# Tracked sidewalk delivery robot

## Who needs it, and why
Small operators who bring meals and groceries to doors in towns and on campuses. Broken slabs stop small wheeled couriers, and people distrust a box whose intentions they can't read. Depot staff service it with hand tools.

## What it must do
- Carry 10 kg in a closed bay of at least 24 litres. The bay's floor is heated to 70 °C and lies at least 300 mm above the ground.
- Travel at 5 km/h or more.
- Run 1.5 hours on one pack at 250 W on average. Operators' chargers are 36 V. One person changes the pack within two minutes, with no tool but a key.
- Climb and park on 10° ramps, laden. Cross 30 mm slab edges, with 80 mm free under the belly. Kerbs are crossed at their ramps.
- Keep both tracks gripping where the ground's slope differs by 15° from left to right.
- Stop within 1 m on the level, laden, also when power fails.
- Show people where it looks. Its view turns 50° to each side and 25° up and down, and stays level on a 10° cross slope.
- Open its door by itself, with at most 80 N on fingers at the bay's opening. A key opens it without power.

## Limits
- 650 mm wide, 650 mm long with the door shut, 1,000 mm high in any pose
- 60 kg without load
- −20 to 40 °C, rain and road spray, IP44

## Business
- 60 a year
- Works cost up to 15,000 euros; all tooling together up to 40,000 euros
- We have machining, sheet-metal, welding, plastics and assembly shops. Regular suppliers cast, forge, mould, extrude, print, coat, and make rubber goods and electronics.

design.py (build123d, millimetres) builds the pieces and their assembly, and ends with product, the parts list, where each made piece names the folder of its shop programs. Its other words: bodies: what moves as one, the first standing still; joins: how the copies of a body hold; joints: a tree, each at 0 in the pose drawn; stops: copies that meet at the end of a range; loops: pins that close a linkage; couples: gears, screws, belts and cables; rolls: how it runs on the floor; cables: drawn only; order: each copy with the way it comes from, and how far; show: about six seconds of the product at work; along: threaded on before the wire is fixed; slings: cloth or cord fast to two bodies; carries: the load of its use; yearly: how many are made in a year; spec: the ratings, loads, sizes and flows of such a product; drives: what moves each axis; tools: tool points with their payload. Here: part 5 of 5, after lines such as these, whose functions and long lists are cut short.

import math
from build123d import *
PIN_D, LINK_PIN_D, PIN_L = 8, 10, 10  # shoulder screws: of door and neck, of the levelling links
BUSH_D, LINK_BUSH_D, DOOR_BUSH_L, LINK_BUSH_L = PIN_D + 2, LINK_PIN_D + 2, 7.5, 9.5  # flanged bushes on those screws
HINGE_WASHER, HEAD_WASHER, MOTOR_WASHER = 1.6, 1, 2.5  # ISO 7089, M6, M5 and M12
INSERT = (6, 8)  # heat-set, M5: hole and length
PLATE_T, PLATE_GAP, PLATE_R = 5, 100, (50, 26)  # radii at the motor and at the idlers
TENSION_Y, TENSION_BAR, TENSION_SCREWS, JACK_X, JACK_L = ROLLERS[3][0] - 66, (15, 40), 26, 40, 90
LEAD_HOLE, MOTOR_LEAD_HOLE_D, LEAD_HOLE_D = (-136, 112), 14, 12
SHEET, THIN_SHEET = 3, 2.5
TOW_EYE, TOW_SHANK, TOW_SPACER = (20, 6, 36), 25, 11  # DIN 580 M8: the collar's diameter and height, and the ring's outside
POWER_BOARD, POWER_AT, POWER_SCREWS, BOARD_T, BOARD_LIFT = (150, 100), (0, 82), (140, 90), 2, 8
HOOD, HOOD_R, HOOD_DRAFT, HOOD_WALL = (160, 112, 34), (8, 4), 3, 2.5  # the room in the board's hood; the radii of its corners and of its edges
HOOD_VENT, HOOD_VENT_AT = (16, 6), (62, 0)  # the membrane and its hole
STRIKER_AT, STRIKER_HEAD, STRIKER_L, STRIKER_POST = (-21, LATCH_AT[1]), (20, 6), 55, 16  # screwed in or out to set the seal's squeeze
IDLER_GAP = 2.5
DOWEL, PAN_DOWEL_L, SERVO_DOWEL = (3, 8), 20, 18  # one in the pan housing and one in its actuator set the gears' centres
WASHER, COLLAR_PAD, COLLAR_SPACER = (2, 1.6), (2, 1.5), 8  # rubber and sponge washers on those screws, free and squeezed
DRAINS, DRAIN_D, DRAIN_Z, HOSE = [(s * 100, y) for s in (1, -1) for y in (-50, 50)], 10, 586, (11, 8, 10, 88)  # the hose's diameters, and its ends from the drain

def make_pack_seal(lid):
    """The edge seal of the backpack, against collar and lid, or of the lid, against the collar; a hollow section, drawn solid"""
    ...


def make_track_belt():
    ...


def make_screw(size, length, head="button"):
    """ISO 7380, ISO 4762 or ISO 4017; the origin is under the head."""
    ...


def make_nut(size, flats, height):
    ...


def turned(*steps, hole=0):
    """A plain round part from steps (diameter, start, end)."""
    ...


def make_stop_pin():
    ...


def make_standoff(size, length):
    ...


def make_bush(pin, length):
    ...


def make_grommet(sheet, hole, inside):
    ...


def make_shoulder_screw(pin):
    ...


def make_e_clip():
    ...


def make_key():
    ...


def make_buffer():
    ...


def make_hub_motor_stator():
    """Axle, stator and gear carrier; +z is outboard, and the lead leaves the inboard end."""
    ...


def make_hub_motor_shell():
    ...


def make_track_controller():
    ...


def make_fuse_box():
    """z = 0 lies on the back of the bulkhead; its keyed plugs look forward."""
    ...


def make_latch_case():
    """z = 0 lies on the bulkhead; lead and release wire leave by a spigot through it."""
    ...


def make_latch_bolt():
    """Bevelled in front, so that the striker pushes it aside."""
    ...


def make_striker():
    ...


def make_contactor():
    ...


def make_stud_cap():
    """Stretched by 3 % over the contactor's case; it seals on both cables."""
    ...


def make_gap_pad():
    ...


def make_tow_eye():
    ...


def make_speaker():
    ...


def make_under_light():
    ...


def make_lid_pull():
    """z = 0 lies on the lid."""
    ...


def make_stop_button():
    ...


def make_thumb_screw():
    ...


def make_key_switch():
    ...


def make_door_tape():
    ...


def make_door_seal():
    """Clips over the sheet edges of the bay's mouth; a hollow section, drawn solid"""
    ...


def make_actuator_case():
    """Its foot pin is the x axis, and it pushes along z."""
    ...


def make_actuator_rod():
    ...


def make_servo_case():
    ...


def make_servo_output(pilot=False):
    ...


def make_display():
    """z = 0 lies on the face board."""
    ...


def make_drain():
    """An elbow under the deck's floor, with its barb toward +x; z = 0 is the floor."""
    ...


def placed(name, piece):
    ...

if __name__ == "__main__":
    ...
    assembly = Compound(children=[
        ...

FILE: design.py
        *placed("Contactor", make_contactor()),  # Contactor
        *placed("Deck drain", make_drain()),  # Deck drain
        *placed("Door actuator", make_actuator_case()),  # Door actuator
        *placed("Door actuator rod", make_actuator_rod()),  # Door actuator rod
        *placed("Door bush", make_bush(PIN_D, DOOR_BUSH_L)),  # Door bush
        *placed("Door latch", make_latch_case()),  # Door latch
        *placed("Door latch bolt", make_latch_bolt()),  # Door latch bolt
        *placed("Door release", make_key_switch()),  # Door release
        *placed("Door seal", make_door_seal()),  # Door seal
        *placed("Door tape", make_door_tape()),  # Door tape
        *placed("Dowel", turned((DOWEL[0], 0, DOWEL[1]))),  # Dowel
        *placed("Drain hose", turned((HOSE[0], *HOSE[2:]), hole=HOSE[1])),  # Drain hose
        *placed("E-clip", make_e_clip()),  # E-clip
        *placed("Face display", make_display()),  # Face display
        *placed("Fuse box", make_fuse_box()),  # Fuse box
        *placed("Gap pad", make_gap_pad()),  # Gap pad
        *placed("Head washer", turned((10, 0, HEAD_WASHER), hole=5.3)),  # Head washer
        *placed("Hinge nut", make_nut(6, 10, 5.2)),  # Hinge nut
        *placed("Hinge washer", turned((12, 0, HINGE_WASHER), hole=6.4)),  # Hinge washer
        *placed("Hood grommet 3", make_grommet(HOOD_WALL, LEAD_HOLE_D, 3)),  # Hood grommet 3
        *placed("Hood grommet 5", make_grommet(HOOD_WALL, LEAD_HOLE_D, 5)),  # Hood grommet 5
        *placed("Hood grommet 6", make_grommet(HOOD_WALL, LEAD_HOLE_D, 6)),  # Hood grommet 6
        *placed("Hood vent", turned((HOOD_VENT[0], 0, 1))),  # Hood vent
        *placed("Hub motor shell", make_hub_motor_shell()),  # Hub motor shell
        *placed("Hub motor stator", make_hub_motor_stator()),  # Hub motor stator
        *placed("Idler spacer", turned((12, 0, IDLER_GAP - 0.1), hole=PIN_D + 0.2)),  # Idler spacer
        *placed("Insert M5x8", turned((INSERT[0], -INSERT[1], 0), hole=5)),  # Insert M5x8
        *placed("Jack nut", make_nut(6, 10, 5.2)),  # Jack nut
        *placed("Jack screw", make_screw(6, JACK_L, "hex")),  # Jack screw
        *placed("Key", make_key()),  # Key
        *placed("Key switch", make_key_switch()),  # Key switch
        *placed("Lid pull", make_lid_pull()),  # Lid pull
        *placed("Lid seal", make_pack_seal(lid=True)),  # Lid seal
        *placed("Light grommet", make_grommet(THIN_SHEET, LEAD_HOLE_D, 6)),  # Light grommet
        *placed("Link bush", make_bush(LINK_PIN_D, LINK_BUSH_L)),  # Link bush
        *placed("Link pin", make_shoulder_screw(LINK_PIN_D)),  # Link pin
        *placed("Lock nut M4", make_nut(4, 7, 5)),  # Lock nut M4
        *placed("Lock nut M5", make_nut(5, 8, 6.2)),  # Lock nut M5
        *placed("Long dowel", turned((DOWEL[0], 0, PAN_DOWEL_L))),  # Long dowel
        *placed("Motor nut with thread lock", make_nut(12, 18, 10.8)),  # Motor nut with thread lock
        *placed("Motor washer", turned((24, 0, MOTOR_WASHER), hole=13)),  # Motor washer
        *placed("Neck actuator", make_servo_case()),  # Neck actuator
        *placed("Neck actuator output", make_servo_output()),  # Neck actuator output
        *placed("Pan actuator output", make_servo_output(pilot=True)),  # Pan actuator output
        *placed("Pan stop pin", make_stop_pin()),  # Pan stop pin
        *placed("Panel nut", turned((28, 0, 5), hole=22)),  # Panel nut
        *placed("Rock buffer", make_buffer()),  # Rock buffer
        *placed("Screw with lock patch M3x20", make_screw(3, 20)),  # Screw with lock patch M3x20
        *placed("Screw with lock patch M4x10", make_screw(4, 10)),  # Screw with lock patch M4x10
        *placed("Screw with lock patch M4x8", make_screw(4, 8)),  # Screw with lock patch M4x8
        *placed("Screw with lock patch M5x12", make_screw(5, 12)),  # Screw with lock patch M5x12
        *placed("Screw with lock patch M5x14", make_screw(5, 14)),  # Screw with lock patch M5x14
        *placed("Screw with lock patch M5x16", make_screw(5, 16)),  # Screw with lock patch M5x16
        *placed("Screw with lock patch M5x8", make_screw(5, 8)),  # Screw with lock patch M5x8
        *placed("Screw with thread lock M3x12", make_screw(3, 12)),  # Screw with thread lock M3x12
        *placed("Screw with thread lock M3x16", make_screw(3, 16)),  # Screw with thread lock M3x16
        *placed("Screw with thread lock M3x8", make_screw(3, 8)),  # Screw with thread lock M3x8
        *placed("Screw with thread lock M4x10", make_screw(4, 10)),  # Screw with thread lock M4x10
        *placed("Screw with thread lock M4x12", make_screw(4, 12)),  # Screw with thread lock M4x12
        *placed("Screw with thread lock M4x25", make_screw(4, 25)),  # Screw with thread lock M4x25
        *placed("Screw with thread lock M4x8", make_screw(4, 8)),  # Screw with thread lock M4x8
        *placed("Screw with thread lock M5x10", make_screw(5, 10)),  # Screw with thread lock M5x10
        *placed("Screw with thread lock M5x12", make_screw(5, 12)),  # Screw with thread lock M5x12
        *placed("Screw with thread lock M5x14", make_screw(5, 14)),  # Screw with thread lock M5x14
        *placed("Screw with thread lock M5x16", make_screw(5, 16)),  # Screw with thread lock M5x16
        *placed("Screw with thread lock M5x20", make_screw(5, 20)),  # Screw with thread lock M5x20
        *placed("Screw with thread lock M5x8", make_screw(5, 8)),  # Screw with thread lock M5x8
        *placed("Screw with thread lock M6x12", make_screw(6, 12)),  # Screw with thread lock M6x12
        *placed("Screw with thread lock M6x16", make_screw(6, 16)),  # Screw with thread lock M6x16
        *placed("Sealing washer", turned((14, 0, WASHER[0]), hole=5)),  # Sealing washer
        *placed("Shoulder screw", make_shoulder_screw(PIN_D)),  # Shoulder screw
        *placed("Speaker", make_speaker()),  # Speaker
        *placed("Standoff M3x10", make_standoff(3, 10)),  # Standoff M3x10
        *placed("Standoff M3x8", make_standoff(3, BOARD_LIFT)),  # Standoff M3x8
        *placed("Standoff M4x25", make_standoff(4, 25)),  # Standoff M4x25
        *placed("Standoff M4x6", make_standoff(4, 6)),  # Standoff M4x6
        *placed("Standoff M5x16", make_standoff(5, 16)),  # Standoff M5x16
        *placed("Standoff M5x20", make_standoff(5, 20)),  # Standoff M5x20
        *placed("Standoff M6x16", make_standoff(6, STRIKER_POST)),  # Standoff M6x16
        *placed("Stop button", make_stop_button()),  # Stop button
        *placed("Striker", make_striker()),  # Striker
        *placed("Striker nut", make_nut(6, 10, 3)),  # Striker nut
        *placed("Stud M4x12", turned((4, 0, 12))),  # Stud M4x12
        *placed("Stud cap", make_stud_cap()),  # Stud cap
        *placed("Thin motor nut with thread lock", make_nut(12, 18, 6)),  # Thin motor nut with thread lock
        *placed("Thumb screw", make_thumb_screw()),  # Thumb screw
        *placed("Tow eye", make_tow_eye()),  # Tow eye
        *placed("Tow spacer", turned((TOW_EYE[0], 0, TOW_SPACER), hole=8.4)),  # Tow spacer
        *placed("Track belt", make_track_belt()),  # Track belt
        *placed("Track controller", make_track_controller()),  # Track controller
        *placed("Track grommet", make_grommet(PLATE_T, MOTOR_LEAD_HOLE_D, 8)),  # Track grommet
        *placed("Underbody light", make_under_light()),  # Underbody light
    ])
